**Background**

An optics laboratory polishes large mirrors by computer-controlled removal: a small pad spins, orbits and travels over the glass under a known pressure. Mirrors up to 1.2 m across are too large for its present machines. It needs a five-axis polishing robot that stands beside the mirror.

**Goals**
- Reach all of a 1.2 m mirror in one set-up, its face about 400 mm above the floor. A still mirror is preferred; the separate mirror support can turn it if need be.
- Carry 20 kg at the pad.
- Press an 80 mm pad with anything from nearly nothing to 180 N, and follow height errors of 10 mm each way without moving the arm.
- Spin the pad at 400 rpm and orbit it at 150 rpm, with an orbit radius adjustable from 0 to 20 mm.
- Let the pad follow slopes of 5 degrees with the head upright.
- Traverse at 100 mm/s and repeat the pad's position within 0.5 mm.
- Tilt the head 40 degrees forward for pad changes.
- If electrical power fails, lift the pad at least 25 mm off the glass.

**Constraints**
- One robot a year.
- Mirrors arrive by overhead crane; nothing may span the support.
- Anchored base within 1.0 by 1.3 m; mass under 2,000 kg.
- The polishing head mounts on a robot tool face to ISO 9409-1-100-6-M8.
- Water and abrasive slurry splash around the pad.
- Control cabinets and the 6 bar air supply are separate; all lines end at the robot's foot.
- The maker is a special-machine builder with sawing, cutting, welding, machining, sheet-metal and assembly shops. Outside firms offer casting, forging, heat treatment, grinding, plating, plastics, printing and catalogue drive parts.

**Design reasoning**

## What the mirror asks of the arm

The crane rules out a bridge over the glass, so the arm reaches in from one side. The pad is then up to 2.4 m from the arm's first pivot, and must repeat within 0.5 mm.

| Arm | At this reach | Verdict |
|---|---|---|
| Gantry | Spans the support | Blocks the crane |
| Serial arm | 1 arcmin of shoulder wind-up × 2.4 m = 0.7 mm | Over the limit |
| Six-legged platform | Joints that swing 30° can't give 40° of tilt | Needs a wrist anyway, and six drives |
| Three driven legs, passive central limb, two-axis wrist | 0.02 mm of leg error × 2.4 / 0.6 = 0.08 mm | Chosen |

The legs only push and pull. The central limb takes twist and side load, and the wrist sets the head's angle.

## Reach, and why the mirror turns

The central gimbal stands 1,440 mm above the floor. The fixed platform leans 30°, which keeps the limb within about 13° of the legs' common axis over the mirror. At full reach the limb is 1,756 mm long and the wrist adds 485. The pitch axis lies 644 below the gimbal, so the pad reaches √(2,241² − 644²) + 264 = 2,411 mm. The lower leg at its shortest sets the near end, at about 1,700.

That is about 700 mm of radial travel: centre to edge of a 1.2 m mirror, but not right across. Covering a still mirror needs some 400 more stroke. The screw's buckling load, estimated at 140 kN, would then fall with length squared to about 65 kN: only 1.6 times the 40.8 kN to which the drivers hold a leg, and below the 98 kN that its motor can reach. So the stroke stays at 800 and the support turns the mirror.

## Legs that hold the weight

With the pad 1.94 m out, the weight moment about the gimbal is roughly (110 kg × 1.8 m + 70 × 1.2 + 110 × 0.4) × 9.81 = 3.2 kN m. Over a 0.6 m spread of legs that is 5.3 kN. At the edge of the allowed swing the estimate is 11 kN, still to be tested.

An 18.6 N m servo driving a 10 mm lead directly gives 18.6 × 2π / 0.01 × 0.9 = 10.5 kN, just too little. A 4:1 planetary gearbox brings 40.8 kN and still allows 125 mm/s. Each leg has a 32 mm ground ball screw, a 100/80 mm barrel and a 65 mm rod. A key stops the rod turning, and polyurethane buffers end the stroke.

## A limb that resists twist

The limb's main tube is 150/120 mm. Two size 20 rails on opposite sides run in four preloaded blocks. At full reach, 200 N at the pad puts about 150 N m into the tube's end. Its slope is 150,000 × 1,756 / (3 × 210,000 × 14.7 million) = 0.00003 rad, or 0.02 mm at the pad.

## Pressing on glass without the arm

A stiff arm can't set a small force by position. A spring stretched 100 mm to carry the 250 N carriage would change by 37.5 N over 15 mm. So a low-friction air cylinder carries both rotors on a load cell, midway between two rails.

Below the piston, 0.36 MPa × 804 mm² = 290 N outweighs the carriage. Above it, up to 0.35 MPa × 691 mm² = 242 N presses down, leaving 0 to 200 N at the pad. With no current the upper side vents and the pad rises.

## Drives against demand

Pad friction is taken as 0.5 × 200 N = 100 N.

| Axis | Needs | Has |
|---|---|---|
| Leg | 11 kN | 40.8 kN rated; nut and thrust bearings hold 120 and 125 kN standing |
| Roll | 100 N × 0.31 m = 31 N m at work; up to about 155 rolled aside with 20 kg at the pad | 170 N m |
| Pitch | (50 kg × 0.19 m + 20 kg × 0.264 m) × 9.81 = 145 N m upright; about 160 tilted | 170 N m |
| Orbit | 100 N × 0.025 m = 2.5 N m | 17 N m, 200 rpm |
| Spin | 100 N × ⅔ × 0.04 m = 2.7 N m | 5.7 N m, 500 rpm |

Roll and pitch use 750 W servos and 100:1 strain-wave reducers. A crossed-roller bearing carries the wrist, so the roll reducer only turns it. The spindle hangs from a dovetail slide on the orbit drum, and a telescopic universal-joint shaft drives it through the drum.

## One machine a year: cut, weld, then bore

No volume pays for tooling. The fixed platform and the central limb are stress-relieved before the surfaces that must line up are cut.

| Pieces | Material | Process and its demand |
|---|---|---|
| Stand | S235 | Plates cut and welded; cheeks' seats milled |
| Fixed platform | S235 | Flat bars welded, then bored in line |
| Central limb | S235 | Tubes welded; both rail seats milled in one set-up |
| Gimbal rings, guide housing, moving platform | S355 | Milled from slabs; rounded inside corners |
| Trunnions, stub axles, swivel stems | 42CrMo4 | Turned |
| Barrels; rods | S355; C45 | Honed tube; drawn tube, ground and chromed |
| Rod and tip bushes | Phosphor bronze | Turned |
| Wrist housing, head plates | 6061-T6 | Milled |
| Drum, slide; spindle, pad | C45; 420 stainless | Turned, milled |
| Head cover | 304 stainless | Laser-cut, folded, welded |
| Orbit guard | PA12 | Sintered from powder |

Bought parts include servos, gearboxes, reducers, screws, rails, bearings, belts, encoders and the air cylinder.

## Slurry below, cables behind

A splash plate closes the head from below. A cup turning with the drum fills its hole, and a rubber slinger covers the cup's slot. The spindle has a lip seal, and a sleeve shuts the pad's drive slots.

Leg cables hang in free loops. Roll-motor cables run through the central tube. Wrist cables and air hoses cross roll and pitch in spare loops on the far side. All end at the stand.

## Building and keeping it

Anchor the stand, build the legs and limb on the bench, and hang them in the fixed platform. Trunnions are tried dry to find their shims, then slid in with retaining compound, because nothing can back the bearing's inner ring in its blind seat. Key the platform between the cheeks; then add moving platform, wrist and head.

A 6 mm pin through each barrel masters its leg. Ball nuts are greased through the breather holes. The splash plate comes off over the pad to set the orbit radius.

## Check against the brief

| Target | Verdict |
|---|---|
| 1.2 m mirror, one set-up | Met with the mirror turned; missed with it still (about 700 mm) |
| 20 kg at the pad | Legs met by calculation: 11 of 40.8 kN. Wrist not yet shown: about 160 of 170 N m leaves 6% on estimated masses. The head's mass and centre of gravity must be worked out before release; if they ask more than 170 N m, the head must be lightened or the overloaded wrist drive enlarged. A hung load rests the feed on its lower buffers |
| Up to 180 N; ±10 mm | Met: up to 200 N; ±15 mm. The smallest steady force is to be tested |
| 400 and 150 rpm; radius 0 to 20 mm | Met: 500 and 200 rpm; 0 to 25 mm |
| 5° slope | Met: 8° |
| 100 mm/s | Missed by about 10 mm: reached over about 590 of the 600 mm radius, with legs at about 100 of their 125 mm/s; slower within 60 mm of a buffer. A zone of 50 mm would give 590 + 2 × 10 = 610 mm, but a test must first show that the legs still stop in time |
| 0.5 mm repeatability | To be tested |
| 40° tilt | Met: at least 45° over the mirror |
| 25 mm lift without power | Met: 35 mm from the highest working position; function to be tested |
| Nothing spans the support | Met: the only stand is on one side of the mirror |
| Base 1.0 × 1.3 m; 2,000 kg | Met: 0.88 × 1.16 m; about 1,730 kg, estimated |
| Tool face; lines end at the foot | Met: six M8 on a 100 mm circle, 125 mm pilot; sockets and air fittings are on the stand |
| Slurry | To be tested |
| One a year | Met: no dedicated tooling |

Weak spots, with their cures:
- Only the controller and limit monitor stop a leg that runs out alone from driving the tube into the stand. So an open-topped fence, supplied with the robot but not drawn, keeps people out of the arm's reach; its gate unlocks only when the drives are off, and keeps them off until it is locked again. It costs floor space.
- There is no counterbalance. If a driver fails, the arm may sink 6 mm at the pad before the brakes hold. The feed takes that up, as it has at least 35 mm left to give way; the sink itself must be measured before release.
- With a throttle alone, a burst lower air hose would let the carriage down, and its 250 N can trap a hand. So a pilot-operated check valve, screwed to the throttle at the cylinder's lower port, shuts when that hose loses pressure. How far the carriage sinks first, and the valve's effect on small pad forces, are to be tested.
- The thrust bearing's cap is good for the leg's rated force, but isn't proven for the 98 kN that the motor can reach. So the drivers hold each leg to 40.8 kN, still 3.7 times the 11 kN needed.

The model that follows doesn't have the 50 mm zone, and a full traverse is still to be timed.

design.py (build123d, millimetres) builds the pieces and their assembly, and ends with product, the parts list, where each made piece names the folder of its shop programs. Its other words: bodies: what moves as one, the first standing still; joins: how the copies of a body hold; joints: a tree, each at 0 in the pose drawn; stops: copies that meet at the end of a range; loops: pins that close a linkage; couples: gears, screws, belts and cables; cables: drawn only; order: each copy with the way it comes from, and how far; show: about six seconds of the product at work; stands: false if it is held, hung or bolted down; mounted: what a wall, door or bench holds; yearly: how many are made in a year; spec: the ratings, loads, sizes and flows of such a product; drives: what moves each axis; tools: tool points with their payload; tolerances: datums, sizes and fits that matter, by piece. Part 1 of 6:

FILE: design.py
"""Five-axis hybrid polishing robot: three driven legs, a passive central limb, a roll-pitch wrist and a dual-rotor head."""
import math

from build123d import *


# Metric screws, by size
PITCH = {3: 0.5, 4: 0.7, 5: 0.8, 6: 1, 8: 1.25, 10: 1.5, 12: 1.75, 16: 2, 20: 2.5}
CLEAR = {4: 4.5, 5: 5.5, 6: 6.6, 8: 9, 10: 11, 12: 13.5, 16: 17.5, 20: 24}
HEAD = {4: 7, 5: 8.5, 6: 10, 8: 13, 10: 16, 12: 18, 16: 24}
COUNTERBORE = {4: 8, 5: 10, 6: 11, 8: 15, 12: 20, 16: 26}
HEX_KEY = {4: 3, 5: 4, 6: 5, 8: 6, 10: 8, 12: 10, 16: 14}
SPANNER = {5: 8, 6: 10, 12: 18, 20: 30}
NYLOC_T = {5: 6.2, 6: 7, 12: 14.4}  # ISO 7040
FINE, COARSE = 1.5, 2  # pitches of the turned threads
RELIEF = 4  # width of a thread's run-out groove
THREAD_PILOT, THREAD_MOUTH, PILOT_PLAY = 8, 8.5, 0.07  # length of the fitted spigot that centres a screwed joint, depth of its bore, and its play (H7/f7)
CENTRE_DEPTH = 3.5  # of a 60 degree centre hole
LEAD_IN = 0.5  # chamfer on bores, spigots and shaft ends
SLIP, WIDE_SLIP = 0.04, 0.16  # play of a spigot, and of a large one, on diameter
TIGHT, BUSH_FIT = 0.09, 0.06  # interference of a turned bronze ring, and of a wrapped bush
RING_FIT, SMALL_FIT = 0.02, 0.008  # of a bearing's ring (m5, N7), and of a small ball bearing's (k5, J7)
NIP = 0.2  # gap under a cap, so that its screws clamp the bearings

# Axes and pose
HEIGHT, LEAN = 1440, 30  # of the central gimbal; of the fixed platform from upright
BASE_RADIUS, PLATFORM_RADIUS = 400, 150
LEG_ANGLES = (240, 120, 0)  # near, far and lower leg, from straight down
TWIST = -30  # the moving platform is bolted on one hole of twelve round from the fixed one
SLOPE, REACH = 21, 1312  # of the central limb below level; gimbal to moving platform
WRIST_LENGTH = 485  # moving platform to pitch axis
STROKE, LEAD = 800, 10
COLLAR_AT = (281, 281, 176)  # gimbal from the barrel's rear end
LEG_ROLL = (42, -42, 10)  # of each barrel in its collar
SENSOR_ANGLES = (235, 120, 0)
ROLL_RANGE, PITCH_RANGE = 180, (-70, 80)  # from straight: each way; nose up and nose down

# Stand; the deck's sizes run forward, across and up from the foot of the fixed platform's axis
FLOOR_X, FLOOR_HALF, FLOOR_T = (-770, 110), 580, 20
FLOOR_WINDOW = (420, 680)
ANCHORS = [(x, y) for x in (-710, -330, 50) for y in (-525, 525)]  # M20
WEDGE_X, WEDGE_HALF, WALL_T, WALL_INSET = (-640, -30), 460, 12, 15
HAND_HOLE, HAND_HOLE_Z = (500, 380), 380
SWING_HALF, SWING_DECK, SWING_WALL, SWING_R = 200, -170, 670, 40  # notch in deck and rear wall, which the lower motor dips into
DECK_DROP, DECK_X, DECK_HALF, DECK_T = 740, (-330, 430), 490, 30
FOOT_X, FOOT_Y, FOOT_T, TAB_HALF, TAB_Y = (-140, 425), (135, 330), 50, 120, 435
FOOT_BOLTS = [(-95, 165), (140, 165), (375, 165), (-80, 390), (80, 390)]
CHEEK_TOP, CHEEK_HALF, CHEEK_Y = 57, 130, (200, 320)
CHEEK_POCKET, CHEEK_WEB, POCKET_FOOT, POCKET_R = 132, 49, -43, 20
SEAT_BOLTS = [(y, z) for y in (46, -4) for z in (-25, 25)]
SEAT_KEY, SEAT_KEY_SINK, SEAT_KEYWAY = (14, 70, 9), 5.5, (14.1, 90, 3.8)  # ISO 773, between those bolts; its keyway in the cheek is longer, to let it in from above
GUSSET_BASE, GUSSET_HEIGHT, GUSSET_TIP, GUSSET_T, GUSSET_Y = 285, 404, 8, 50, 260
RIB_BASE, RIB_HEIGHT, RIB_TOP, RIB_T = 100, 395, 20, 40
PANEL_Z, PANEL_DEPTH, PANEL_HALF, PANEL_T, SOCKET_OUT = 620, 130, 440, 8, 85
POWER_SOCKETS = {"leg 1": -400, "leg 2": 310, "leg 3": 10, "roll": 110, "wrist": 210}
SIGNAL_SOCKETS = {"leg 1": -350, "leg 2": 360, "leg 3": 60, "roll": 160, "wrist": 260,
                  "wire 1": -300, "wire 2": 410, "wire 3": -100, "brake": -200, "feed": -250}
POWER_THREAD, SIGNAL_THREAD, GLAND_THREAD, AIR_THREAD, RECEPTACLE_H = 25, 20, 16, 12, 26
EARTH_AT, LUG_T = -150, 2
AIR_PORTS = [(250, 70), (290, 70)]  # across and up the front wall

# Fixed platform and gimbals
FRAME_W, FRAME_T, HUB_APOTHEM, ARM_END = 150, 25, 250, 515
SEAT_T, SEAT_Y, SEAT_ANGLE = 30, (-76, 124), 60
GIMBAL_GAP = 5
LEG_RING, LEG_RING_W, RING_R, WINDOW_R = (220, 240), 146, 15, 10.5  # radial and tangential size
LEG_NOTCH, CENTRE_NOTCH, ARM_NOTCH = (62, 83.5, 55), (85, 112, 25), (-177.5, 200, 25)  # room for 45 degrees of swing: a cone's centre, radius and depth
CENTRE_RING, CENTRE_RING_W, CENTRE_RING_R = (400, 280), 130, 40
GUIDE, GUIDE_L, GUIDE_BORE, GUIDE_SLOT, GUIDE_SINK, SHIM_L = (260, 220), 146, 154, 70, 4.5, 54
HOLD_INSET, CENTRE_HOLD_INSET = 14, 21  # holes in the rings' corners, by which they are screwed down on the mill
CAP_D, CAP_T, CAP_PCD, CAP_SCREWS, PIN_D = 128, 10, 108, 8, 60
PIVOT_BEARING = (50, 80, 20, 62)  # 32010 and GE50-SW: bore, outside, width, where the rings meet
JOURNAL_PLAY = 0.02  # of a trunnion in its bearing's inner ring, on diameter; retaining compound fills it
PIVOT_SHOULDER, PIVOT_POCKET, PRELOAD_SHIM, SPOT_FACE = 68, 22, 2, (130, 2)
ROLLER_SHOULDER, ROLLER_POCKET = 72, 24  # behind a 32010, whose cage stands proud of its outer ring
PIVOT_SEAL = (78, 0.3, 2)  # Nilos ring: outside, sheet, height
NIPPLE_THREAD, NIPPLE_L, PULLER_L = (8, 1), 8, 16  # flush grease nipples; in a trunnion the same thread takes a puller
STUB_PILOT, STUB_THREAD, STUB_L, STUB_PCD, ARM_SEAT = (40, 6), 36, 23, 32, 1
COLLAR_Y, COLLAR_L, SLIT = (-68, 78), 96, 3
PINCH_Y, PINCH_Z = 64, (-34, 0, 34)
BARREL_CLIP, BARREL_GROOVE = (96.5, 114, 3), 3.15  # DIN 471 for 100: groove's diameter, outside, thickness

# Legs; sizes along a leg run from the barrel's rear end
BARREL_D, BARREL_BORE, BARREL_L, BARREL_THREAD, BARREL_PILOT, SPIGOT_L = 100, 80, 995, 85, 90, 28
NECK_L, SPANNER_HOLE, SPANNER_DEPTH = 17, 8, 6
ADAPTER_D, ADAPTER_BORE, ADAPTER_L, ADAPTER_FLANGE_T, ADAPTER_PCD, ADAPTER_PILOT = 140, 104, 155, 12, 122, 5
THRUST_BEARING = (30, 72, 20.75, 53)  # 31306, which bears 125 kN standing: a matched pair face to face at the screw, two back to back in the swivel
THRUST_INNER_W, THRUST_CAGE = 19, 3  # the width of a 31306's inner ring (ISO 355), and the room for its cage behind the outer ring
THRUST_SHOULDER, THRUST_COLLAR, THRUST_WALL = 62, 40, 8  # behind the outer ring, behind the inner ring, and their thickness
THRUST_CAP_D, THRUST_CAP_T, THRUST_PCD, THRUST_SCREWS = 100, 14, 85, 10  # M6 of class 12.9, which bear 195 kN
LOCKNUT_D, LOCKNUT_T, LOCK_THREAD_L, SCREW_SPACER_L = 45, 20, 24, 5
MOTOR_SQUARE, MOTOR_PILOT, MOTOR_PCD, MOTOR_FLANGE_T, MOTOR_PLATE_T = 180, 114.3, 200, 18, 15  # 180 servo frame
MOTOR_PLATE_PCD = 128
MOTOR_BODY, MOTOR_L, ENCODER_D, ENCODER_L, MOTOR_SHAFT = 172, 160, 112, 42, (35, 65)
POWER_PLUG, POWER_PLUG_AT, POWER_BOX = (40, 68, 58), -92, (64, 114)  # diameter, height, reach; width and top of its box
ENCODER_PLUG, ENCODER_PLUG_AT, ENCODER_BOX = (32, 64, 48), -181, (40, 104)
TIE_BOLTS, TIE_HEAD, SADDLE = (154, 90), (11, 7), (1.35, 8)  # on the motor's back; a plug's cable saddle, in diameters, and its thickness
BOOT = (0.5, 0.8)  # the cable's boot behind the saddle: across and long, in the plug's diameters
RATING_PLATE, RATING_AT, EARTH_SCREW, EARTH_SCREW_AT = (30, 55, 0.8), -88, (8, 3), -40  # on the motor's near side
LEG_RATIO, LEG_GEAR_D, LEG_GEAR_L, LEG_GEAR_PILOT, LEG_GEAR_PCD, LEG_GEAR_THREAD = 4, 100, 116, (70, 4), 85, 14  # planetary gearbox size 100
LEG_GEAR_ROOM, LEG_GEAR_OUTPUT, LEG_GEAR_INPUT = (90, 20, 62), (45, 11), (50, 53)  # its gears' room: across, from, to; its hollow shafts: across, and where each ends
WEB_AT, WEB_T, DRIVE_END, MOTOR_KEY = -68, 10, (25, 40), 10  # the adapter's web, which carries the gearbox; the screw's end in it
SCREW_D, SCREW_END, TIP_D, TIP_L = 32, 940, 20, 25
NUT_D, NUT_L, NUT_FLANGE_D, NUT_FLANGE_T, NUT_PCD, NUT_SCREWS = 50, 70, 77, 14, 62, 8  # M6 of class 12.9, which bear 156 kN
CARRIER_D, CARRIER_L, BAND_D, BAND_BORE, BAND_L = 78, 105, 79.6, 74, 15
BUFFER_T = 10  # a buffer stands so far out of its seat
FRONT_BUFFER, REAR_BUFFER = (75, 67, 35, 77), (68, 54, 30, 74)  # outside, bore, length, and the seat that leaves it room to bulge
ROD_D, ROD_BORE, ROD_L, ROD_THREAD, PLUG_THREAD, PLUG_PILOT, ROD_PLAY = 65, 41, 990, 60, 45, 47, 0.1
ROD_FLATS = (55, 9)  # for a spanner, behind the rod's head: across and long
SCREW_KEY, SCREW_KEYWAYS = (8, 36, 7), (4, 3.3)  # ISO 773; its depth in the screw and in the gearbox
KEY_W, KEY_L, KEY_H, KEY_FLOOR, KEYWAY_R, KEY_PLAY = 10, 40, 8, 35.5, 44, 0.05
SERVICE_AT = 25  # a leg is mastered and greased so far out from its rear buffer
GAUGE_D, GAUGE_GROOVE_AT, GAUGE_FLOOR, STOPPER_L = 6, 26, 68, 8  # the mastering pin, and its groove in the carrier
BREATHER_THREAD, BREATHER_L = (10, 1), 8
NOSE_L, NOSE_BORE, BUSH_D, BUSH_L, WIPER_L, WIPER_LIP = 114, 66, 75, 40, 8, 64
CLAMP_D, CLAMP_W, CLAMP_PAD, CLAMP_LUG, CLAMP_SCREW_AT, CLAMP_FILLET = 112, 36, (62, 22), (11, 72), 63, 5.5
CLAMP_INSET = 6  # from the ends of nose and rod head: the wire's post clears the sensor with the rear buffer pressed flush
SENSOR, SENSOR_FOOT, SENSOR_SCREWS, SENSOR_ENCODER, SENSOR_PILOT = (64, 36), 4, [(14, -10), (14, 10)], (42, 32), 20
WIRE_Y, WIRE_R, WIRE_OUTLET, POST_D, POST_THREAD = -12, 80, 8, 12, (8, 11)

# Spherical joints and moving platform
JOINT_AT, PLUG_T, SWIVEL_L, PLUG_VENT = 220, 20, 70, 25  # joint centre from the rod's end
PLUG_FLOOR, PLUG_SPIGOT = 12, 12  # under the locknut's pocket; the spigot's length
SWIVEL_MOUTH, SWIVEL_SHOULDER, SWIVEL_COLLAR, SWIVEL_THREAD_L = 8, 6, 10, 21  # room for the seal, the shoulder between the bearings, the stem's collar and its thread
STEM_D, EYE_D, EYE_L, EYE_CHAMFER, EYE_T = 30, 52, 50, 13, 36
JOINT_PIN, JOINT_BUSH = 25, (28, 15, 35, 1.5)  # outside, length, flange and its thickness
CROSS, CROSS_CHAMFER, CROSS_WINDOW, CROSS_WINDOW_R, CROSS_NOTCH, END_PLAY = (96, 95, 88), 12, 60, 8.5, 22, 0.1
PIN_CAP_D, PIN_CAP_T, PIN_PCD, EAR_PIN_L, CROSS_PIN_L = 62, 4, 44, 36, 92
PLATFORM_T, EAR_OUTER, EAR_END, EAR_ROOT, FORK_ROOT, EAR_R, ROOT_R = 92, 69, 200, 62, 85, 12, 10.5
PLATFORM_BORE, PLATFORM_SHOULDER, PLATFORM_PCD = 140, -5, 158
DOWEL, DOWEL_L, DOWEL_OUT, SMALL_DOWEL = 8, 24, 8, (6, 16)  # they clock the flanges and the roll hub, and place the wrist's frames
REDUCER_FLOAT = 0.5  # play of the roll reducer in the platform, on diameter

# Central limb; sizes along it run from the moving platform's centre
TUBE_D, TUBE_BORE, TUBE_REAR, TUBE_L, LINK_L, TUBE_SPIGOT = 150, 120, -1839, 985, 162, (130, 12)
TUBE_CAP, TUBE_CAP_T, TUBE_CAP_PCD, TUBE_CAP_THREAD, GLAND_AT = (176, 148), 15, 135, 22, [(35, -16), (35, 16)]  # over the rails' ends, and across its flats
GUIDE_BUFFER, GUIDE_BUFFER_Y = (186, 156), 37  # outside and inside; where it begins beside the blocks
RAIL_W, RAIL_H, RAIL_L, RAIL_PITCH, RAIL_SEAT = 20, 17.5, 960, 60, 71  # size 20 profile rail
BLOCK_W, BLOCK_L, BLOCK_H, BLOCK_SKIRT, BLOCK_HOLES, BLOCK_THREAD, BLOCK_AT = 44, 78, 30, 4.6, (32, 36), 6, (46, -33)
STOP_L, STOP_H, RAIL_SEAT_L, RAIL_SEAT_R = 16, 24, 982, 5.5
SLEEVE_D, SLEEVE_BORE, SLEEVE_REAR, SLEEVE_BAND, SLEEVE_SPIGOT = 190, 170, -500, (194, 50), 10
SLEEVE_WEB, SPIGOT_BORE = 14, 150
FLANGE_D, FLANGE_T, FLANGE_PCD, FLANGE_PILOT, FLANGE_BORE, FLANGE_NECK = 230, 21, 212, (180, 3), 124, (175, 22)

# Wrist
REDUCER_FLANGE, REDUCER_BODY, REDUCER_PILOT, REDUCER_PCD = (138, 17), (113, 35), (110, 3), 125  # strain wave unit size 32
OUTPUT_D, OUTPUT_AT, OUTPUT_PCD, OUTPUT_RECESS, WAVE_L, WRIST_RATIO = 80, 55, 55, (26, 4), 22, 100
WRIST_MOTOR, WRIST_MOTOR_L, WRIST_PILOT, WRIST_PCD, WRIST_SHAFT = 80, 158, 70, 90, (19, 35)  # 80 servo frame
ROLL_PLATE_T = 14
ROLL_HUB_D, ROLL_HUB_END, ROLL_HUB_BORE, ROLL_HUB_PCD = 175, 124, 100, 144
ROLL_BEARING, ROLL_BEARING_AT, ROLL_PCDS = (80, 165, 22, 122), 96, (97, 148)  # RU124, crossed rollers
ROLL_FLANGE_D, ROLL_FLANGE_T, SCREW_WELL, PILOT_L = 112, 8, 72, 4
BODY, BODY_T, BODY_W, BODY_R, ACCESS_D = (250, 200), 20, 150, 10, 12
NOSE_R, SHOULDER_AT, SIDE_T, SIDE_WEB, SIDE_RIM, SIDE_CORNER, COVER_T = 107, -172, 42, 16, 22, 12, 3
COVER_SCREWS = [(x, s * y) for x, y in ((-350, 85), (-269, 117), (-174, 117), (-77, 107), (22, 96)) for s in (-1, 1)] + [(99, 0)]
SIDE_SCREWS = [(x, s * y) for x, y in ((-349, 45), (-310, 115), (-220, 115)) for s in (-1, 1)]
SIDE_DOWELS = [(-195, -115), (-195, 115)]
DOWEL_SLOT = (DOWEL + SLIP, 9, DOWEL_OUT + 1)  # in each side frame, for the second dowel: width, length along the dowels' line, and depth
STOP_PIN, STOP_R, STOP_SLOT, OVERRUN = (16, 45), 75, (17, 11), 2  # the pitch's end stop: pin, its radius, width and depth of its slot, degrees beyond the range
PITCH_CENTRES, BELT_PITCH, BELT_W, BELT_T, PITCH_TEETH, PULLEY_W, PULLEY_AT = 260, 5, 15, 3, 30, 21, 18
PULLEY_SCREW = (4, 8)
VENT_D, VENT_PITCH, VENT_ROWS = 16, 28, (-1.5, -0.5, 0.5, 1.5)  # air for the wrist motors
TENSION, MOTOR_WINDOW = 3, 110  # the motor slides so far each way
INPUT_BEARING, INPUT_FIT, INPUT_COLLAR, INPUT_SHOULDER = (20, 32, 10, 25), 0.012, 24, 28  # 3804, two rows, on an m5 shaft
RETAINER_D, RETAINER_T, RETAINER_PCD = 58, 2, 48
CIRCLIP, CIRCLIP_GROOVE = (19, 24, 1.2), 1.3  # DIN 471 for 20: groove's diameter, outside, thickness
SHAFT_KEY, KEY_SEAT = (6, 16), 3.5  # ISO 773
KNUCKLE_R, KNUCKLE_Y, KNUCKLE_END, KNUCKLE_WEB = 55, (-61, 22), 95, 14
TOOL_FLANGE_D, TOOL_FLANGE_T, TOOL_GAP, KNUCKLE_PILOT, KNUCKLE_DOWEL = 146, 18, 1, 20, (-40, 20)
TOOL_PCD, TOOL_PILOT, TOOL_RECESS = 100, 125, (63, 6)  # ISO 9409-1-100-6-M8
KNUCKLE_SCREWS = [(y, s * z) for y, z in ((-40, 36), (10, 40)) for s in (-1, 1)]
JUNCTION, JUNCTION_AT, JUNCTION_HOLE, JUNCTION_SCREWS = (62, 80, 50), -240, 24, 48
JUNCTION_GLAND, JUNCTION_WAYS, JUNCTION_LEVEL = 14, (-2, 22, -24), 26  # the glands that grip the two thick cables and the brake lead
CLIP, CLIP_AT, CLIP_WAYS, CLIP_LEVEL, CLIP_SCREWS = (16, 70, 24), (60, -112), (-15, -5, 5, 15), 14, 27  # before the junction box, and across the back plate

# Polishing head
SPINDLE_X, BACK_T, BACK_HALF, BACK_Z = 264, 20, 148, (-206, 302)
BOX_FRONT, BOX_Z, BOX_T, BOX_THREAD, BOX_SCREWS = 378, (-211, 167), 2, 10, (-175, -73, 29, 131)
SPLASH_GAP, SPLASH_HOLE, SPLASH_SCREWS = 1, 164, (-130, -45, 45, 130)
GUARD_D, GUARD_T, GUARD_Z, GUARD_SCREWS, GUARD_PILLAR, GUARD_GRIP, GUARD_THREAD, SLINGER = 160, 3, (-224, -178), (58, 92), 15, 8, 10, (96, 3)
FEED, FEED_RAIL_L, FEED_RAIL_Y, FEED_RAIL_Z = (-15, 50), 160, 100, 18  # the rotors float 15 each way at work; the rest of the rise lifts the pad, or lets it give way
CARRIAGE_T, CARRIAGE_Y, CARRIAGE_Z = 16, (-128, 144), (-85, 88)
CARRIAGE_NOTCHES = [(62, -49), (28, 10)]  # width and top, round the cylinder and round the load cell
CYLINDER, CYLINDER_Z, CYLINDER_STROKE, CYLINDER_CAP, CYLINDER_SCREWS = (45, 58), (-204, -74), 75, 14, (44, 116)
PISTON, PISTON_ROD, PISTON_OUT, PISTON_STUD = (32, 20), 12, 7, (8, 10)  # its rod stands 7 out when it is run in
PORT_THREAD, PORT_L, AIR_WAY, THROTTLE = (9.7, 0.91), 6, 4, (14, 30)  # G1/8
HOLDING_VALVE = (20, 36, 22)  # across, long, and from its axis to the end of its pilot
FLOATING_JOINT, LOAD_CELL, CELL_BOSS, CELL_THREAD = (22, 27), (25, 28), 14, 12
LUG_DEPTH, LUG_HALF, LUG_H, LUG_SCREWS = 26, 70, 20, (-60, -26, 26, 60)
FEED_STOP, FEED_STOP_Y, FEED_STOP_SCREWS, FEED_STOP_THREAD, FEED_BUFFER, BUFFER_STUD = (20, 40, 26), 52, 12, 11, (20, 15), (6, 10)
AMPLIFIER, AMPLIFIER_AT, AMPLIFIER_SCREWS = (36, 60, 22), (-85, -142), (12, 24)
SHELF_T, SHELF_GAP, SHELF_SCREWS = 12, 4, (-120, -60, 0, 60, 120)
DRUM_HOUSING_END, DRUM_HOUSING_HALF, DRUM_HOUSING_Z, DRUM_SHOULDER = 328, 62, (-70, 30), 88
HOUSING_SCREWS = [(y, z) for y in (-45, 45) for z in (-52, 12)]
DRUM_BEARING, DRUM_SPACER = (75, 95, 10, 84), (82, 75.2)  # 6815
DRUM_TOP, DRUM_SEAT, DRUM_BORE, DRUM_COLLAR, DRUM_NUT, FLAT = 84, (70, 46), 60, (82, 6), (98, 13), 1.5
BELL_D, BELL_BORE, BELL_PCD, BELL_Z = 100, 78, 88, (-137, -85)
ORBIT_TEETH, ORBIT_CENTRES, ORBIT_TENSION, ORBIT_ANGLE, ORBIT_PULLEY_Z, GEARBOX_RATIO = (24, 72), 113.6, 1.5, 118, 62, 5
GEARBOX_D, GEARBOX_STACK, GEARBOX_PILOT, GEARBOX_PCD, GEARBOX_THREAD, GEARBOX_SHAFT = 60, (15, 35, 8, 26), 40, 52, 8, (14, 35)
HEAD_MOTOR, HEAD_MOTOR_L, HEAD_MOTOR_CAP, HEAD_PILOT, HEAD_PCD, HEAD_SHAFT = 60, 95, 16, 50, 70, (14, 28)  # 60 servo frame
WAY_X, WAY_HALF, WAY_Z, DOVETAIL_MOUTH, DOVETAIL_H, DOVETAIL_ANGLE, WAY_SLOT = (-60, 55), 55, (-160, -135), 26, 12, 60, 30
OFFSET, OFFSET_MAX = 12, 25  # orbit radius as set, and at most
SLIDE_HALF, SLIDE_BOTTOM, SLIDE_PLAY, ADJUSTER_AT, ADJUSTER_L, ADJUSTER_THREAD, LOCK_AT = 34, -174, 0.05, (24, -167), 45, 35, 0
END_PLATE_T, END_PLATE_TOP, END_SCREWS = 6, -140, [(-45, -148), (45, -148)]
SMALL_BEARING, SMALL_SHOULDER, SHAFT_COLLAR = (12, 28, 8, 17.1), 24, 16  # 6001
QUILL_D, QUILL_THREAD, QUILL_Z, SEAL_W = 40, 36, (-262, -150), 7
QUILL_PILOT, QUILL_FLATS, QUILL_FLATS_Z = 5, 36, (-215, -195)
CHUCK_D, CHUCK_END, CHUCK_DEPTH, SPINDLE_TOP = 24, -335, 28, -133
PAD_STEM_D, STEM_COLLAR, NECK_D, NECK_FILLET, PAD_HUB, PAD_D, PAD_T, FACING_T, PAD_Z = 18, 10, 8, 2, (28, 14), 80, 5, 3, -402
PAD_SLEEVE_D, GLUE_GAP = 32, 0.1
BALL_D, BALL_PLAY, BALL_TIP, BALL_AT, PAD_TILT = 14, 0.2, 6.5, 11, 8  # the pad's swivel, so high above its underside
DRIVE_PIN, DRIVE_SLOT, PAD_TURN = (6, 26), (6.2, 10), 0.4  # ISO 8734; its slots, and the degrees of play that they leave
CARDAN_D, CARDAN_CROSS, CARDAN_YOKE, CARDAN_Z, CARDAN_PIN, CARDAN_PIN_AT = 25, 12, 30, (-120, 34), (3, 24), 20  # DIN 808
PEDESTAL_D, PEDESTAL_TOP, PEDESTAL_PCD = 60, 165, 47
COLUMN_FOOT, COLUMN_D, COLUMN_THREAD, COLUMN_BORE, COLUMN_TOP = (68, 13), 32, 24, 14, 218
LANTERN, LANTERN_H, LANTERN_WINDOW, LANTERN_FLOOR, LANTERN_SCREWS = 74, 71, (46, 44), 13, 30
TOP_BLOCK, TOP_BLOCK_H, TOP_PANELS, TOP_PANEL_DEPTH, TOP_SCREW_AT = 80, 70, [(52, 52), (28, 34)], 1.5, 12
SPIN_COUPLING, SPIN_COUPLING_Z = 30, (262, 345)

# Cables
POWER_CABLE, SIGNAL_CABLE, SMALL_CABLE, BUNDLES, LEAD_D, SENSOR_LEAD, HOSE, WIRE = 13, 9, 7, (16, 11), 4, 3, 8, 0.8
POWER_SOCKET, SIGNAL_SOCKET, GLAND_H, FITTING_H, INLINE_PLUG = (30, 70), (24, 55), 24, 22, ((16, 70), (20, 22))  # an in-line plug's body and its ring
WRIST_PLUGS, HEAD_PLUGS, PLUG_H = (-70, -130), (-40, -72), (14, 8)  # along the motors; their heights

# Sizes that follow from those above
ARM_INNER = LEG_RING[1] / 2 + GIMBAL_GAP
SHIM_T = GUIDE[0] / 2 - FRAME_T - RAIL_SEAT - BLOCK_H
COLLAR_X = LEG_RING[0] / 2 - FRAME_T - GIMBAL_GAP
TRUNNION_DEPTH, LONG_TRUNNION_DEPTH = FRAME_T + GIMBAL_GAP, HUB_APOTHEM - SPOT_FACE[1] - CENTRE_RING[0] / 2  # from the shim's seat to the bearing
SEAT_X = HUB_APOTHEM + SEAT_T
CHEEK_FOOT = DECK_DROP - FOOT_T
FLANGE_AT = -NECK_L - ADAPTER_FLANGE_T
MOTOR_AT = FLANGE_AT - ADAPTER_L - MOTOR_PLATE_T
NUT_HOME = SPIGOT_L + BUFFER_T
THRUST_AT = NUT_HOME - REAR_BUFFER[2] - THRUST_WALL - 2 * THRUST_BEARING[2]
THRUST_MIDDLE = THRUST_AT + THRUST_BEARING[2]  # where the inner rings of the screw's pair meet
LOCKNUT_AT = THRUST_MIDDLE - THRUST_INNER_W - SCREW_SPACER_L
DRIVE_END_AT = THRUST_AT - LOCK_THREAD_L - DRIVE_END[1]
LEG_GEAR_AT = WEB_AT - WEB_T
ADAPTER_AT = FLANGE_AT - ADAPTER_L
ROD_HOME = NUT_HOME + NUT_FLANGE_T + CARRIER_L - SPIGOT_L
THREAD_L = SPIGOT_L - THREAD_PILOT - RELIEF
GAUGE_GROOVE = tuple(GAUGE_GROOVE_AT + side * (GAUGE_D + RING_FIT) / 2 for side in (-1, 1))
SWIVEL_FRONT = PLUG_T + SWIVEL_L - SWIVEL_MOUTH  # the outer faces of the swivel's bearings, from the rod's end
SWIVEL_REAR = SWIVEL_FRONT - 2 * THRUST_BEARING[2] - SWIVEL_SHOULDER
EAR_INNER = CROSS[1] / 2 + JOINT_BUSH[3] + END_PLAY
FLANGE_JOINT = -PLATFORM_T / 2 - FLANGE_NECK[1] - FLANGE_T
REDUCER_AT = PLATFORM_SHOULDER - REDUCER_FLANGE[1]
WRIST_BACK = ROLL_BEARING_AT + ROLL_BEARING[2] + ROLL_FLANGE_T - WRIST_LENGTH
TOOL_FACE = KNUCKLE_END + TOOL_FLANGE_T
BACK_X = TOOL_FACE - PILOT_L + TOOL_GAP
CARRIAGE_X = BACK_X + BACK_T + BLOCK_H
SHELF_TOP = CARRIAGE_Z[1] + SHELF_T
TOP_BLOCK_AT = COLUMN_TOP + LANTERN_H
SLIDE_X = (WAY_X[0] + OFFSET_MAX, WAY_X[1] - NYLOC_T[5] - END_PLAY)
PAD_TOP = PAD_Z + FACING_T + PAD_T + PAD_HUB[1]
BALL_Z = PAD_Z + FACING_T + BALL_AT
REDUCER_SEAT = REDUCER_BODY[0] + REDUCER_FLOAT
CYLINDER_X = BACK_X + BACK_T + CYLINDER[0] / 2
CYLINDER_ROOM = (CYLINDER_Z[0] + CYLINDER_CAP, CYLINDER_Z[0] + CYLINDER_CAP + CYLINDER_STROKE + PISTON[1])
PISTON_RISE = (CYLINDER_STROKE - sum(FEED)) / 2  # as drawn; at both of the carriage's stops the piston is 5 short of its cap
JOINT_Z = CYLINDER_Z[1] + PISTON_OUT + PISTON_RISE
CELL_Z = JOINT_Z + FLOATING_JOINT[1]
LUG_Z = (CELL_Z + LOAD_CELL[1], CELL_Z + LOAD_CELL[1] + LUG_H)
CIRCLIP_AT = REDUCER_PILOT[1] + INPUT_BEARING[2]
DOVETAIL_ROOT = DOVETAIL_MOUTH + DOVETAIL_H / math.tan(math.radians(DOVETAIL_ANGLE))
CARDAN_L = math.hypot(CARDAN_Z[1] - CARDAN_Z[0], OFFSET)

# Ways that a face can look
UP, DOWN = Location(), Rot(180, 0, 0)
PLUS_X, MINUS_X, PLUS_Y, MINUS_Y = Rot(0, 90, 0), Rot(0, -90, 0), Rot(-90, 0, 0), Rot(90, 0, 0)
CUT = Mode.SUBTRACT


def at_z(z, way=UP):
    return Pos(0, 0, z) * way


def on(frame, places):
    return [frame * place for place in places]


def bolt_circle(pcd, count, face=UP, start=0):
    return [face * Rot(0, 0, start + k * 360 / count) * Pos(pcd / 2, 0, 0) for k in range(count)]


def bolt_square(width, length, face=UP):
    return [face * Pos(x * width / 2, y * length / 2, 0) for x in (-1, 1) for y in (-1, 1)]


def sunk(places, size):
    """The floors of counterbores, where the screws' heads bear."""
    return [place * Pos(0, 0, -size - 0.5) for place in places]


def profile(outside, inside=(), edge=LEAD_IN):
    """Half section of a turned piece. A step is (diameter, from, to), or (diameter, diameter, from, to) for a cone; the edges that lead are chamfered."""

    def side(steps, sign):
        steps = [(s[0] / 2, s[-3] / 2, *s[-2:]) for s in steps]
        points = []
        for k, (r0, r1, z0, z1) in enumerate(steps):
            for r, z, way, others in ((r0, z0, 1, steps[:k][::-1]), (r1, z1, -1, steps[k + 1:])):
                leads = r0 == r1 and all(sign * (r - q) > RING_FIT for o in others for q in o[:2])
                step = abs(r - others[0][0]) if others else math.inf
                c = min(step if step < edge + RING_FIT else edge, (z1 - z0) / 3) if leads else 0
                points += [(r - sign * c, z), (r, z + way * c)][::way]
        return points

    start, end = outside[0][-2], outside[-1][-1]
    bore = side(inside, -1) if inside else []
    if not bore or bore[0][1] > start:
        bore = [(0, start), (0, bore[0][1] if bore else end)] + bore
    elif bore[-1][1] < end:
        bore += [(0, bore[-1][1]), (0, end)]
    points = side(outside, 1) + bore[::-1]
    with BuildSketch(Plane.XZ) as section:
        Polygon(*[p for p, q in zip(points, points[1:] + points[:1]) if math.dist(p, q) > 1e-6], align=None)
    return section.sketch


def block(x, y, z, mode=Mode.ADD):
    """A box between the given extents; a single number stands for plus and minus half of it."""
    x, y, z = (v if isinstance(v, tuple) else (-v / 2, v / 2) for v in (x, y, z))
    with Locations((min(x), min(y), min(z))):
        Box(max(x) - min(x), max(y) - min(y), max(z) - min(z), align=Align.MIN, mode=mode)


def disc(d, z0, z1, at=UP, mode=Mode.ADD):
    with Locations(at * Pos(0, 0, (z0 + z1) / 2)):
        Cylinder(d / 2, abs(z1 - z0), mode=mode)


def bore(places, *steps, point=False, chamfer_by=0):
    """A stepped hole under each place. A step is (diameter, depth); point ends it in a 118 degree drill's cone."""
    rim = [(0, 0), (steps[0][0] / 2 + chamfer_by, 0)]
    for (d, depth), top in zip(steps, (chamfer_by, *(s[1] for s in steps))):
        rim += [(d / 2, top), (d / 2, depth)][(top == 0):]
    rim.append((0, steps[-1][1] + point * steps[-1][0] / 2 / math.tan(math.radians(59))))
    cutter = Solid.revolve(Face(Wire.make_polygon([(r, 0, -z) for r, z in rim])), 360, Axis.Z)
    with Locations(*places):
        add(cutter, mode=CUT)


def tapped(places, size, depth):
    """Blind threads; the tap drill goes three pitches deeper."""
    bore(places, (size, depth), (round(size - PITCH[size] + 0.01, 1), depth + 3 * PITCH[size]), point=True)


def centre_hole(face):
    with Locations(face * DOWN):
        Cone(CENTRE_DEPTH * math.tan(math.radians(30)), 0, CENTRE_DEPTH, align=(Align.CENTER, Align.CENTER, Align.MIN), mode=CUT)


def counterbored(places, size, thickness):
    bore(places, (COUNTERBORE[size], size + 0.5), (CLEAR[size], thickness))


def countersunk(places, size, thickness):
    bore(places, (CLEAR[size], thickness), chamfer_by=(2.24 * size - CLEAR[size]) / 2)


def bearing_seat(places, bearing, shoulder, depth, fit=RING_FIT):
    bore(places, (bearing[1] - fit, bearing[2]), (shoulder, depth), chamfer_by=LEAD_IN)


def key_seat(place, width, length, depth):
    """With round ends, along the place's x and from it along z."""
    with BuildSketch(Plane(place)) as plan:
        SlotOverall(length, width)
    extrude(plan.sketch, depth, mode=CUT)


def spanner_flats(across_flats, z):
    for side in (-1, 1):
        block((side * across_flats / 2, side * across_flats), across_flats, z, CUT)


def dowel_holes(places, depth=DOWEL_L - DOWEL_OUT):
    """Blind and reamed, a little deeper than the pin goes."""
    bore(places, (DOWEL, depth + 1), point=True)


def notches(places, notch):
    """Hollow cones of 45 degrees."""
    _, radius, depth = notch
    with Locations(*[place * DOWN for place in places]):
        Cone(radius, radius - depth, depth, align=(Align.CENTER, Align.CENTER, Align.MIN), mode=CUT)


def trunnion_holes(faces, wall=FRAME_T, d=PIN_D):
    """The bore of a trunnion pin or a bearing, and the threads for its cap."""
    bore(faces, (d, wall), chamfer_by=LEAD_IN)
    for face in faces:
        bore(on(face, CAP_HOLES), (6, wall))


def box_section(size, wall, radius):
    with BuildSketch() as section:
        RectangleRounded(*size, radius)
        RectangleRounded(size[0] - 2 * wall, size[1] - 2 * wall, max(radius - wall, WINDOW_R), mode=CUT)
    return section.sketch


def spanner_holes(d, z, count, start=0):
    """Round a diameter, for a pin spanner."""
    return [face * PLUS_X for face in bolt_circle(d, count, at_z(z), start)]


def corner_holes(size, width, inset=HOLD_INSET):
    return bolt_square(size[0] - 2 * inset, size[1] - 2 * inset, at_z(width / 2))


def across(size, way):
    """The two faces of a piece that is so wide along UP, PLUS_X or PLUS_Y."""
    return [way * at_z(size / 2), way * at_z(-size / 2, DOWN)]


def under_deck(x):
    """Height of the deck's underside."""
    lean = math.radians(LEAN)
    return HEIGHT - (DECK_DROP + DECK_T + x * math.sin(lean)) / math.cos(lean)


def pitch_radius(teeth):
    return teeth * BELT_PITCH / (2 * math.pi)


# Hole patterns, each shared by the pieces that it joins and by their screws
EARTH_HOLE = Pos(-SOCKET_OUT, EARTH_AT, PANEL_T)
CAP_HOLES = bolt_circle(CAP_PCD, CAP_SCREWS, start=22.5)
STUB_HOLES = bolt_circle(STUB_PCD, 2)
LEG_RING_HOLES, GUIDE_HOLES = corner_holes(LEG_RING, LEG_RING_W), corner_holes(GUIDE, GUIDE_L)
CENTRE_RING_HOLES = corner_holes(CENTRE_RING, CENTRE_RING_W, CENTRE_HOLD_INSET)
LEG_NOTCHES = [face * Pos(0, side * LEG_NOTCH[0], 0) for face in across(LEG_RING_W, UP) for side in (-1, 1)]
CENTRE_NOTCHES = [face * Pos(side * CENTRE_NOTCH[0], 0, 0) for face in across(CENTRE_RING_W, UP) for side in (-1, 1)]
ARM_NOTCHES = on(at_z(ARM_NOTCH[0]), across(FRAME_W, PLUS_Y))
PIN_HOLES = bolt_circle(PIN_PCD, 4, start=45)
SEAT = Rot(0, 0, SEAT_ANGLE)
SEAT_HOLES = [Pos(0, y, z) * PLUS_X for y, z in SEAT_BOLTS]
SEAT_KEY_AT = Pos(SEAT_X, sum(y for y, _ in SEAT_BOLTS) / len(SEAT_BOLTS), 0) * PLUS_X * Rot(0, 0, 90)
PINCH_HOLES = [Pos(COLLAR_X, PINCH_Y, z) * PLUS_X for z in PINCH_Z]
PINCH_SEAT = COLLAR_X - 30  # depth of the pinch screws' counterbores
ADAPTER_HOLES = bolt_circle(ADAPTER_PCD, 6)
THRUST_HOLES = bolt_circle(THRUST_PCD, THRUST_SCREWS, start=180 / THRUST_SCREWS)
LEG_GEAR_HOLES = bolt_circle(LEG_GEAR_PCD, 6)
MOTOR_HOLES = bolt_circle(MOTOR_PCD, 4, start=45)
NUT_HOLES = bolt_circle(NUT_PCD, NUT_SCREWS, start=180 / NUT_SCREWS)
SCREW_KEY_AT = Pos(DRIVE_END[0] / 2 - SCREW_KEYWAYS[0], 0, DRIVE_END_AT + DRIVE_END[1] / 2) * PLUS_X
ROD_KEY_AT = Pos(KEY_FLOOR, 0, CARRIER_L / 2) * PLUS_X
NUT_NIPPLE = Pos(0, NUT_FLANGE_D / 2, NUT_FLANGE_T / 2) * PLUS_Y
BREATHER_HOLE, GAUGE_HOLE = (Pos(0, BARREL_D / 2, NUT_HOME + SERVICE_AT + z) * PLUS_Y for z in (NUT_FLANGE_T / 2, NUT_FLANGE_T + GAUGE_GROOVE_AT))
HOUSING_SPANNER, CARRIER_SPANNER = spanner_holes(BARREL_D, -NECK_L / 2, 6), spanner_holes(CARRIER_D, CARRIER_L / 2, 3, start=60)
NOSE_SPANNER = spanner_holes(BARREL_D, NOSE_L - CLAMP_W / 2 - 2, 6)  # under the sensor's clamp
CLAMP_HOLE = Pos(CLAMP_LUG[0], CLAMP_SCREW_AT, 0) * PLUS_X
SENSOR_HOLES = [Pos(CLAMP_PAD[0], y, z) * PLUS_X for y, z in SENSOR_SCREWS]
POST_HOLE = Pos(CLAMP_PAD[0], WIRE_Y, 0) * PLUS_X
RAIL_SIDES = [Rot(0, 0, a) * Pos(RAIL_SEAT, 0, 0) * PLUS_X * Rot(0, 0, 180) for a in (0, 180)]  # x along the limb, z outward
STOP_AT = RAIL_L + STOP_L / 2
BLOCK_PATTERN = bolt_square(BLOCK_HOLES[1], BLOCK_HOLES[0])
SLEEVE_VENTS = [at_z(REDUCER_AT - ROLL_PLATE_T - WRIST_MOTOR_L + k * VENT_PITCH) * Rot(0, 0, a) * Pos(SLEEVE_D / 2, 0, 0) * PLUS_X for k in VENT_ROWS for a in (60, 90, 120)]
WRIST_VENTS = [Pos(BODY[0] / 2, y * VENT_PITCH, k * VENT_PITCH - PITCH_CENTRES) * PLUS_X for k in VENT_ROWS for y in (-1, 0, 1)]
TUBE_CAP_HOLES = bolt_circle(TUBE_CAP_PCD, 8, start=22.5)
FLANGE_HOLES = bolt_circle(FLANGE_PCD, 12)
PLATFORM_HOLES = bolt_circle(PLATFORM_PCD, 6, start=30)
PLATFORM_DOWELS = bolt_circle(PLATFORM_PCD, 3, start=60)
ROLL_HUB_HOLES = bolt_circle(ROLL_HUB_PCD, 5)
ROLL_INNER_HOLES, ROLL_OUTER_HOLES = (bolt_circle(pcd, 10, start=18) for pcd in ROLL_PCDS)
ROLL_DOWEL = Pos(ROLL_PCDS[0] / 2, 0, 0)
BODY_DOWELS = [Pos(x, 0, z) * face for z, x in SIDE_DOWELS for face in across(BODY_W, PLUS_Y)]
REDUCER_HOLES, OUTPUT_HOLES = bolt_circle(REDUCER_PCD, 12, start=15), bolt_circle(OUTPUT_PCD, 8, start=22.5)
WRIST_MOTOR_HOLES = bolt_circle(WRIST_PCD, 4, start=45)
RETAINER_HOLES = bolt_circle(RETAINER_PCD, 3)
KNUCKLE_HOLES = [Pos(0, y, z) * PLUS_X for y, z in KNUCKLE_SCREWS]
FLANGE_DOWEL = Pos(0, *KNUCKLE_DOWEL) * PLUS_X
STOP_HOLE = Pos(STOP_R, KNUCKLE_Y[0], 0) * MINUS_Y
STOP_DEPTH = STOP_PIN[1] - BODY_W / 2 - KNUCKLE_Y[0] - STOP_SLOT[1] + 1

TOOL_HOLES, TOOL_DOWEL = bolt_circle(TOOL_PCD, 6, start=30), Pos(TOOL_PCD / 2, 0, 0)
JUNCTION_FACE = Pos(-BODY[0] / 2, 0, JUNCTION_AT) * MINUS_X
JUNCTION_HOLES = [Pos(0, y, 0) for y in (-JUNCTION_SCREWS, JUNCTION_SCREWS)]
JUNCTION_ENTRIES = [Pos(-JUNCTION[0] / 2 - JUNCTION_GLAND, y, JUNCTION_LEVEL) * MINUS_X for y in JUNCTION_WAYS]
WRIST_CLIP, HEAD_CLIP = JUNCTION_FACE * Pos(CLIP_AT[0], 0, 0), Pos(BACK_X + BACK_T / 2, CLIP_AT[1], BACK_Z[1])
CLIP_HOLES = [Pos(0, y, 0) for y in (-CLIP_SCREWS, CLIP_SCREWS)]
SPLASH_HOLES = [Pos(BACK_X + BACK_T / 2, y, BACK_Z[0]) * DOWN for y in SPLASH_SCREWS]
BOX_HOLES = [Pos(BACK_X + BACK_T / 2, 0, z) * face for z in BOX_SCREWS for face in across(2 * BACK_HALF, PLUS_Y)]
PLATE_FACE, CYLINDER_AXIS = Pos(BACK_X + BACK_T, 0, 0), Pos(CYLINDER_X, 0, 0)
FEED_BLOCKS, FEED_RAILS = ([PLATE_FACE * Pos(0, y, z) * PLUS_X for y in (-FEED_RAIL_Y, FEED_RAIL_Y)] for z in (0, FEED_RAIL_Z))
CYLINDER_HOLES = bolt_square(CYLINDER_SCREWS[1], CYLINDER_SCREWS[0], PLATE_FACE * at_z(sum(CYLINDER_Z) / 2, PLUS_X))
CYLINDER_PORTS = [CYLINDER_AXIS * Pos(0, -CYLINDER[1] / 2, z + way * AIR_WAY / 2) * MINUS_Y for z, way in zip(CYLINDER_ROOM, (1, -1))]
LUG_HOLES = [Pos(CARRIAGE_X, y, sum(LUG_Z) / 2) * MINUS_X for y in LUG_SCREWS]
FEED_STOPS = [PLATE_FACE * Pos(0, y, face + travel + way * (FEED_BUFFER[1] + FEED_STOP[0] / 2)) * PLUS_X * Rot(0, 0, 90 - 90 * way)
              for face, travel, way in zip(LUG_Z, FEED, (-1, 1)) for y in (-FEED_STOP_Y, FEED_STOP_Y)]  # two below the lug, two above
FEED_STOP_HOLES = [Pos(0, y, 0) for y in (-FEED_STOP_SCREWS, FEED_STOP_SCREWS)]
BUFFER_HOLE = Pos(FEED_STOP[0] / 2, 0, FEED_STOP[2] / 2) * PLUS_X
AMPLIFIER_FACE = PLATE_FACE * Pos(0, *AMPLIFIER_AT) * PLUS_X
AMPLIFIER_HOLES = [Pos(AMPLIFIER_SCREWS[0], side * AMPLIFIER_SCREWS[1], 0) for side in (-1, 1)]
HOUSING_HOLES = [Pos(CARRIAGE_X, y, z) * MINUS_X for y, z in HOUSING_SCREWS]
SHELF_HOLES = [Pos(CARRIAGE_X + CARRIAGE_T / 2, y, SHELF_TOP) for y in SHELF_SCREWS]
ROTOR_AXIS = Pos(SPINDLE_X, 0, 0)
PINION_AXIS = ROTOR_AXIS * Rot(0, 0, ORBIT_ANGLE) * Pos(ORBIT_CENTRES, 0, 0) * Rot(0, 0, -90)  # its y runs along the belt
GEARBOX_HOLES, HEAD_MOTOR_HOLES = bolt_circle(GEARBOX_PCD, 4, start=45), bolt_circle(HEAD_PCD, 4, start=45)
PEDESTAL_HOLES = bolt_circle(PEDESTAL_PCD, 4, start=45)
LANTERN_HOLES = bolt_square(2 * LANTERN_SCREWS, 2 * LANTERN_SCREWS)
TOP_SCREW = Pos(-TOP_BLOCK / 2, 0, TOP_SCREW_AT) * MINUS_X
GUARD_HOLES = bolt_square(*GUARD_SCREWS, at_z(WAY_Z[0], DOWN))
BELL_HOLES = [Rot(0, 0, a) * Pos(BELL_PCD / 2, 0, 0) for a in (72, 108, 252, 288)]
WAY_ENDS = [Pos(WAY_X[0], 0, 0) * Rot(0, 0, 180), Pos(WAY_X[1], 0, 0)]
END_HOLES = [Pos(0, y, z) * PLUS_X for y, z in END_SCREWS]
ADJUSTER = Pos(0, *ADJUSTER_AT) * PLUS_X
LOCK_HOLE = Pos(LOCK_AT, WAY_HALF, WAY_Z[0] + DOVETAIL_H / 2) * PLUS_Y
CHUCK_HOLE = Pos(CHUCK_D / 2, 0, CHUCK_END + CHUCK_DEPTH / 2) * PLUS_X
STEM_FLAT = (CHUCK_END + 6, CHUCK_END + CHUCK_DEPTH - 6)
CARDAN_PINS = [at_z(z + way * CARDAN_PIN_AT, PLUS_X) for z, way in zip(CARDAN_Z, (-1, 1))]


def rail_holes(length):
    count = (length - RAIL_W) // RAIL_PITCH + 1
    return [Pos((k - (count - 1) / 2) * RAIL_PITCH, 0, 0) for k in range(count)]


# Stand


def make_floor_plate():
    with BuildPart() as plate:
        with BuildSketch():
            with Locations((sum(FLOOR_X) / 2, 0)):
                RectangleRounded(FLOOR_X[1] - FLOOR_X[0], 2 * FLOOR_HALF, 30)
                RectangleRounded(*FLOOR_WINDOW, 50, mode=CUT)
        extrude(amount=FLOOR_T)
        bore([Pos(x, y, FLOOR_T) for x, y in ANCHORS], (CLEAR[20], FLOOR_T))
    return plate.part


def make_side_wall():
    rear, front = WEDGE_X
    with BuildPart() as wall:
        with BuildSketch():
            Polygon((rear, FLOOR_T), (front, FLOOR_T), (front, under_deck(front)), (rear, under_deck(rear)), align=None)
        extrude(amount=WALL_T)
    return wall.part


def make_front_wall():
    with BuildPart() as wall:
        block(2 * (WEDGE_HALF - WALL_T), (FLOOR_T, round(under_deck(WEDGE_X[1] - WALL_INSET)) - 1), (0, WALL_T))
        bore([Pos(y, z, WALL_T) for y, z in AIR_PORTS], (AIR_THREAD, WALL_T))
    return wall.part


def make_rear_wall():
    with BuildPart() as wall:
        block(2 * (WEDGE_HALF - WALL_T), (FLOOR_T, round(under_deck(WEDGE_X[0] + WALL_INSET + WALL_T)) - 1), (0, WALL_T))
        with BuildSketch():
            with Locations((0, HAND_HOLE_Z)):
                RectangleRounded(*HAND_HOLE, 60)
            with Locations((0, SWING_WALL)):
                RectangleRounded(2 * SWING_HALF, DECK_DROP, SWING_R, align=(Align.CENTER, Align.MIN))
        extrude(amount=WALL_T, mode=CUT)
    return wall.part


def make_connector_plate():
    with BuildPart() as plate:
        block((-PANEL_DEPTH, 0), 2 * PANEL_HALF, (0, PANEL_T))
        fillet(plate.edges().filter_by(Axis.Z).group_by(Axis.X)[0], 20)
        for sockets, thread in ((POWER_SOCKETS, POWER_THREAD), (SIGNAL_SOCKETS, SIGNAL_THREAD)):
            bore([Pos(-SOCKET_OUT, y, PANEL_T) for y in sockets.values()], (thread, PANEL_T))
        bore([EARTH_HOLE], (8, PANEL_T))
    return plate.part


def make_deck():
    with BuildPart() as deck:
        block(DECK_X, 2 * DECK_HALF, (0, DECK_T))
        fillet(deck.edges().filter_by(Axis.Z), 20)
        with BuildSketch():
            with Locations((SWING_DECK, 0)):
                RectangleRounded(DECK_DROP, 2 * SWING_HALF, SWING_R, align=(Align.MAX, Align.CENTER))
        extrude(amount=DECK_T, mode=CUT)
        bore([Pos(x, side * y, DECK_T) for x, y in FOOT_BOLTS for side in (-1, 1)], (16, DECK_T))
    return deck.part


def make_far_foot():
    with BuildPart() as foot:
        with BuildSketch() as plan:
            Polygon((FOOT_X[0], FOOT_Y[0]), (FOOT_X[1], FOOT_Y[0]), (FOOT_X[1], FOOT_Y[1]), (TAB_HALF, FOOT_Y[1]),
                    (TAB_HALF, TAB_Y), (FOOT_X[0], TAB_Y), align=None)
            fillet(plan.vertices(), 8)
        extrude(amount=FOOT_T)
        counterbored([Pos(x, y, FOOT_T) for x, y in FOOT_BOLTS], 16, FOOT_T)
    return foot.part


def make_near_foot():
    with BuildPart() as foot:
        add(mirror(make_far_foot(), Plane.XZ, mode=Mode.PRIVATE))
    return foot.part


def make_cheek():
    """Its milled bevel cradles the fixed platform, which a key places; the floor of its pocket is parallel to the bevel."""
    floor = SEAT * Pos(SEAT_X + CHEEK_WEB, 0, 0)
    with BuildPart() as cheek:
        block((0, CHEEK_FOOT), CHEEK_Y, 2 * CHEEK_HALF)
        split(bisect_by=Plane(SEAT * Pos(SEAT_X, 0, 0) * PLUS_X))
        split(bisect_by=Plane(Pos(CHEEK_TOP, CHEEK_Y[1], 0) * SEAT * MINUS_Y))  # the top is square to the bevel
        with BuildSketch(Plane(floor * PLUS_X)):
            with Locations((0, POCKET_FOOT + CHEEK_POCKET * 0.75)):
                RectangleRounded(CHEEK_POCKET, CHEEK_POCKET * 1.5, POCKET_R)
        extrude(amount=CHEEK_POCKET, mode=CUT)
        counterbored(on(floor, SEAT_HOLES), 16, CHEEK_WEB)
        key_seat(SEAT * SEAT_KEY_AT, *SEAT_KEYWAY)
    return cheek.part


def make_gusset():
    with BuildPart() as gusset:
        with BuildSketch():
            Polygon((0, 0), (GUSSET_BASE, 0), (GUSSET_BASE, GUSSET_TIP), (GUSSET_TIP, GUSSET_HEIGHT), (0, GUSSET_HEIGHT), align=None)
        extrude(amount=GUSSET_T)
    return gusset.part


def make_rib():
    with BuildPart() as rib:
        with BuildSketch():
            Polygon((0, 0), (RIB_BASE, 0), (RIB_TOP, RIB_HEIGHT), (0, RIB_HEIGHT), align=None)
        extrude(amount=RIB_T)
    return rib.part


# Fixed platform and gimbals


def hub_section(thickness):
    """One mitred side of the hexagonal hub."""
    inner = HUB_APOTHEM - FRAME_T
    corners = [(x, x * math.tan(math.radians(30))) for x in (inner, inner + thickness)]
    with BuildSketch() as section:
        Polygon(*[(x, -y) for x, y in corners], *corners[::-1], align=None)
    return section.sketch


def make_hub_wall():
    with BuildPart() as wall:
        extrude(hub_section(FRAME_T), FRAME_W / 2, both=True)
    return wall.part


def make_pivot_wall():
    with BuildPart() as wall:
        extrude(hub_section(FRAME_T), FRAME_W / 2, both=True)
        bore([Pos(HUB_APOTHEM, 0, 0) * PLUS_X], SPOT_FACE)
        trunnion_holes([Pos(HUB_APOTHEM - SPOT_FACE[1], 0, 0) * PLUS_X])
    return wall.part


def make_seat_wall():
    with BuildPart() as wall:
        extrude(hub_section(FRAME_T), FRAME_W / 2, both=True)
        block((HUB_APOTHEM, SEAT_X), SEAT_Y, FRAME_W)
        tapped(on(Pos(SEAT_X, 0, 0), SEAT_HOLES), 16, 32)
        key_seat(SEAT_KEY_AT * DOWN, *SEAT_KEY[:2], SEAT_KEY_SINK)
    return wall.part


def make_fork_arm():
    with BuildPart() as arm:
        block((HUB_APOTHEM - BASE_RADIUS, ARM_END - BASE_RADIUS), FRAME_W, (0, FRAME_T))
        bore([at_z(FRAME_T)], SPOT_FACE)
        trunnion_holes([at_z(FRAME_T - SPOT_FACE[1])], d=PIVOT_BEARING[1])
        notches(ARM_NOTCHES, ARM_NOTCH)
    return arm.part


def make_leg_ring():
    """Its outer bearings sit in the fork arms, so that its walls can be notched down to the stub axles for the barrel's swing."""
    with BuildPart() as ring:
        extrude(box_section(LEG_RING, FRAME_T, RING_R), LEG_RING_W / 2, both=True)
        trunnion_holes(across(LEG_RING[0], PLUS_X))
        bore(across(LEG_RING[1], PLUS_Y), (STUB_PILOT[0], STUB_PILOT[1] + 1), (STUB_THREAD, FRAME_T), chamfer_by=LEAD_IN)
        notches(LEG_NOTCHES, LEG_NOTCH)
        bore(LEG_RING_HOLES, (CLEAR[8], LEG_RING_W))
    return ring.part


def make_centre_ring():
    with BuildPart() as ring:
        extrude(box_section(CENTRE_RING, FRAME_T, CENTRE_RING_R), CENTRE_RING_W / 2, both=True)
        bearing_seat(across(CENTRE_RING[0], PLUS_X), PIVOT_BEARING, PIVOT_SHOULDER, PIVOT_POCKET)
        trunnion_holes(across(CENTRE_RING[1], PLUS_Y))
        notches(CENTRE_NOTCHES, CENTRE_NOTCH)
        bore(CENTRE_RING_HOLES, (CLEAR[8], CENTRE_RING_W))
    return ring.part


def block_screws(height):
    """Where the screws of the four guide blocks stand, so high above the rails' seats."""
    return [side * Pos(x, 0, height) * hole for side in RAIL_SIDES for x in BLOCK_AT for hole in BLOCK_PATTERN]


def make_guide_housing():
    """The blocks lie within its rear face, which takes the end stop's blow."""
    with BuildPart() as housing:
        with BuildSketch():
            RectangleRounded(*GUIDE, RING_R)
            Circle(GUIDE_BORE / 2, mode=CUT)
            RectangleRounded(GUIDE[0] - 2 * FRAME_T, GUIDE_SLOT, WINDOW_R, mode=CUT)
        extrude(amount=GUIDE_L / 2, both=True)
        bearing_seat(across(GUIDE[1], PLUS_Y), PIVOT_BEARING, ROLLER_SHOULDER, ROLLER_POCKET)
        bore(block_screws(GUIDE[0] / 2 - RAIL_SEAT), (COUNTERBORE[5], GUIDE_SINK), (CLEAR[5], FRAME_T))
        bore(GUIDE_HOLES, (CLEAR[8], GUIDE_L))
    return housing.part


def make_guide_shim():
    """Between a guide block and its milled seat; each is ground to take up what the two rails leave."""
    with BuildPart() as shim:
        block(SHIM_L, BLOCK_W, (0, SHIM_T))
        bore(on(at_z(SHIM_T), BLOCK_PATTERN), (CLEAR[5], SHIM_T))
    return shim.part


def make_guide_buffer():
    with BuildPart() as buffer:
        disc(GUIDE_BUFFER[0], 0, BUFFER_T)
        disc(GUIDE_BUFFER[1], 0, BUFFER_T, mode=CUT)
        split(bisect_by=Plane.ZX.offset(GUIDE_BUFFER_Y))
    return buffer.part


def shim(spigot):
    # Under each pivot's cap. Each is cut 0.1 to 4 thick, to the measured stack, for 0.03 of preload on its pair of bearings; all are drawn alike
    with BuildPart() as ring:
        disc(CAP_D, 0, PRELOAD_SHIM)
        bore([at_z(PRELOAD_SHIM)], (spigot + 0.4, PRELOAD_SHIM))
        bore(on(at_z(PRELOAD_SHIM), CAP_HOLES), (CLEAR[6], PRELOAD_SHIM))
    return ring.part


def make_preload_shim():
    return shim(PIN_D)


def make_cap_shim():
    return shim(PIVOT_BEARING[1])


def trunnion(depth, greased):
    """A flanged pin: its cap lies on a shim at z = 0, and its shoulder clamps the seal against a bearing so far below the shim.
    Its journal is a sliding fit, as nothing can back the inner ring in its blind seat.
    The thread in its middle takes a puller; a way from there lets grease in behind a tapered bearing."""
    journal, _, width, _ = PIVOT_BEARING
    reach, (thread, pitch) = depth + PRELOAD_SHIM, NIPPLE_THREAD
    with BuildPart() as pin:
        revolve(profile([(journal - JOURNAL_PLAY, -reach - width, PIVOT_SEAL[1] - reach), (PIN_D - SLIP, PIVOT_SEAL[1] - reach, 0), (CAP_D, 0, CAP_T)], edge=1), Axis.Z)
        counterbored(on(at_z(CAP_T), CAP_HOLES), 6, CAP_T)
        bore([at_z(CAP_T)], (thread, PULLER_L), (thread - pitch, CAP_T + reach + width if greased else PULLER_L + 3 * pitch), point=True)
    return pin.part


def make_trunnion():
    return trunnion(TRUNNION_DEPTH, greased=True)


def make_long_trunnion():
    return trunnion(LONG_TRUNNION_DEPTH, greased=False)
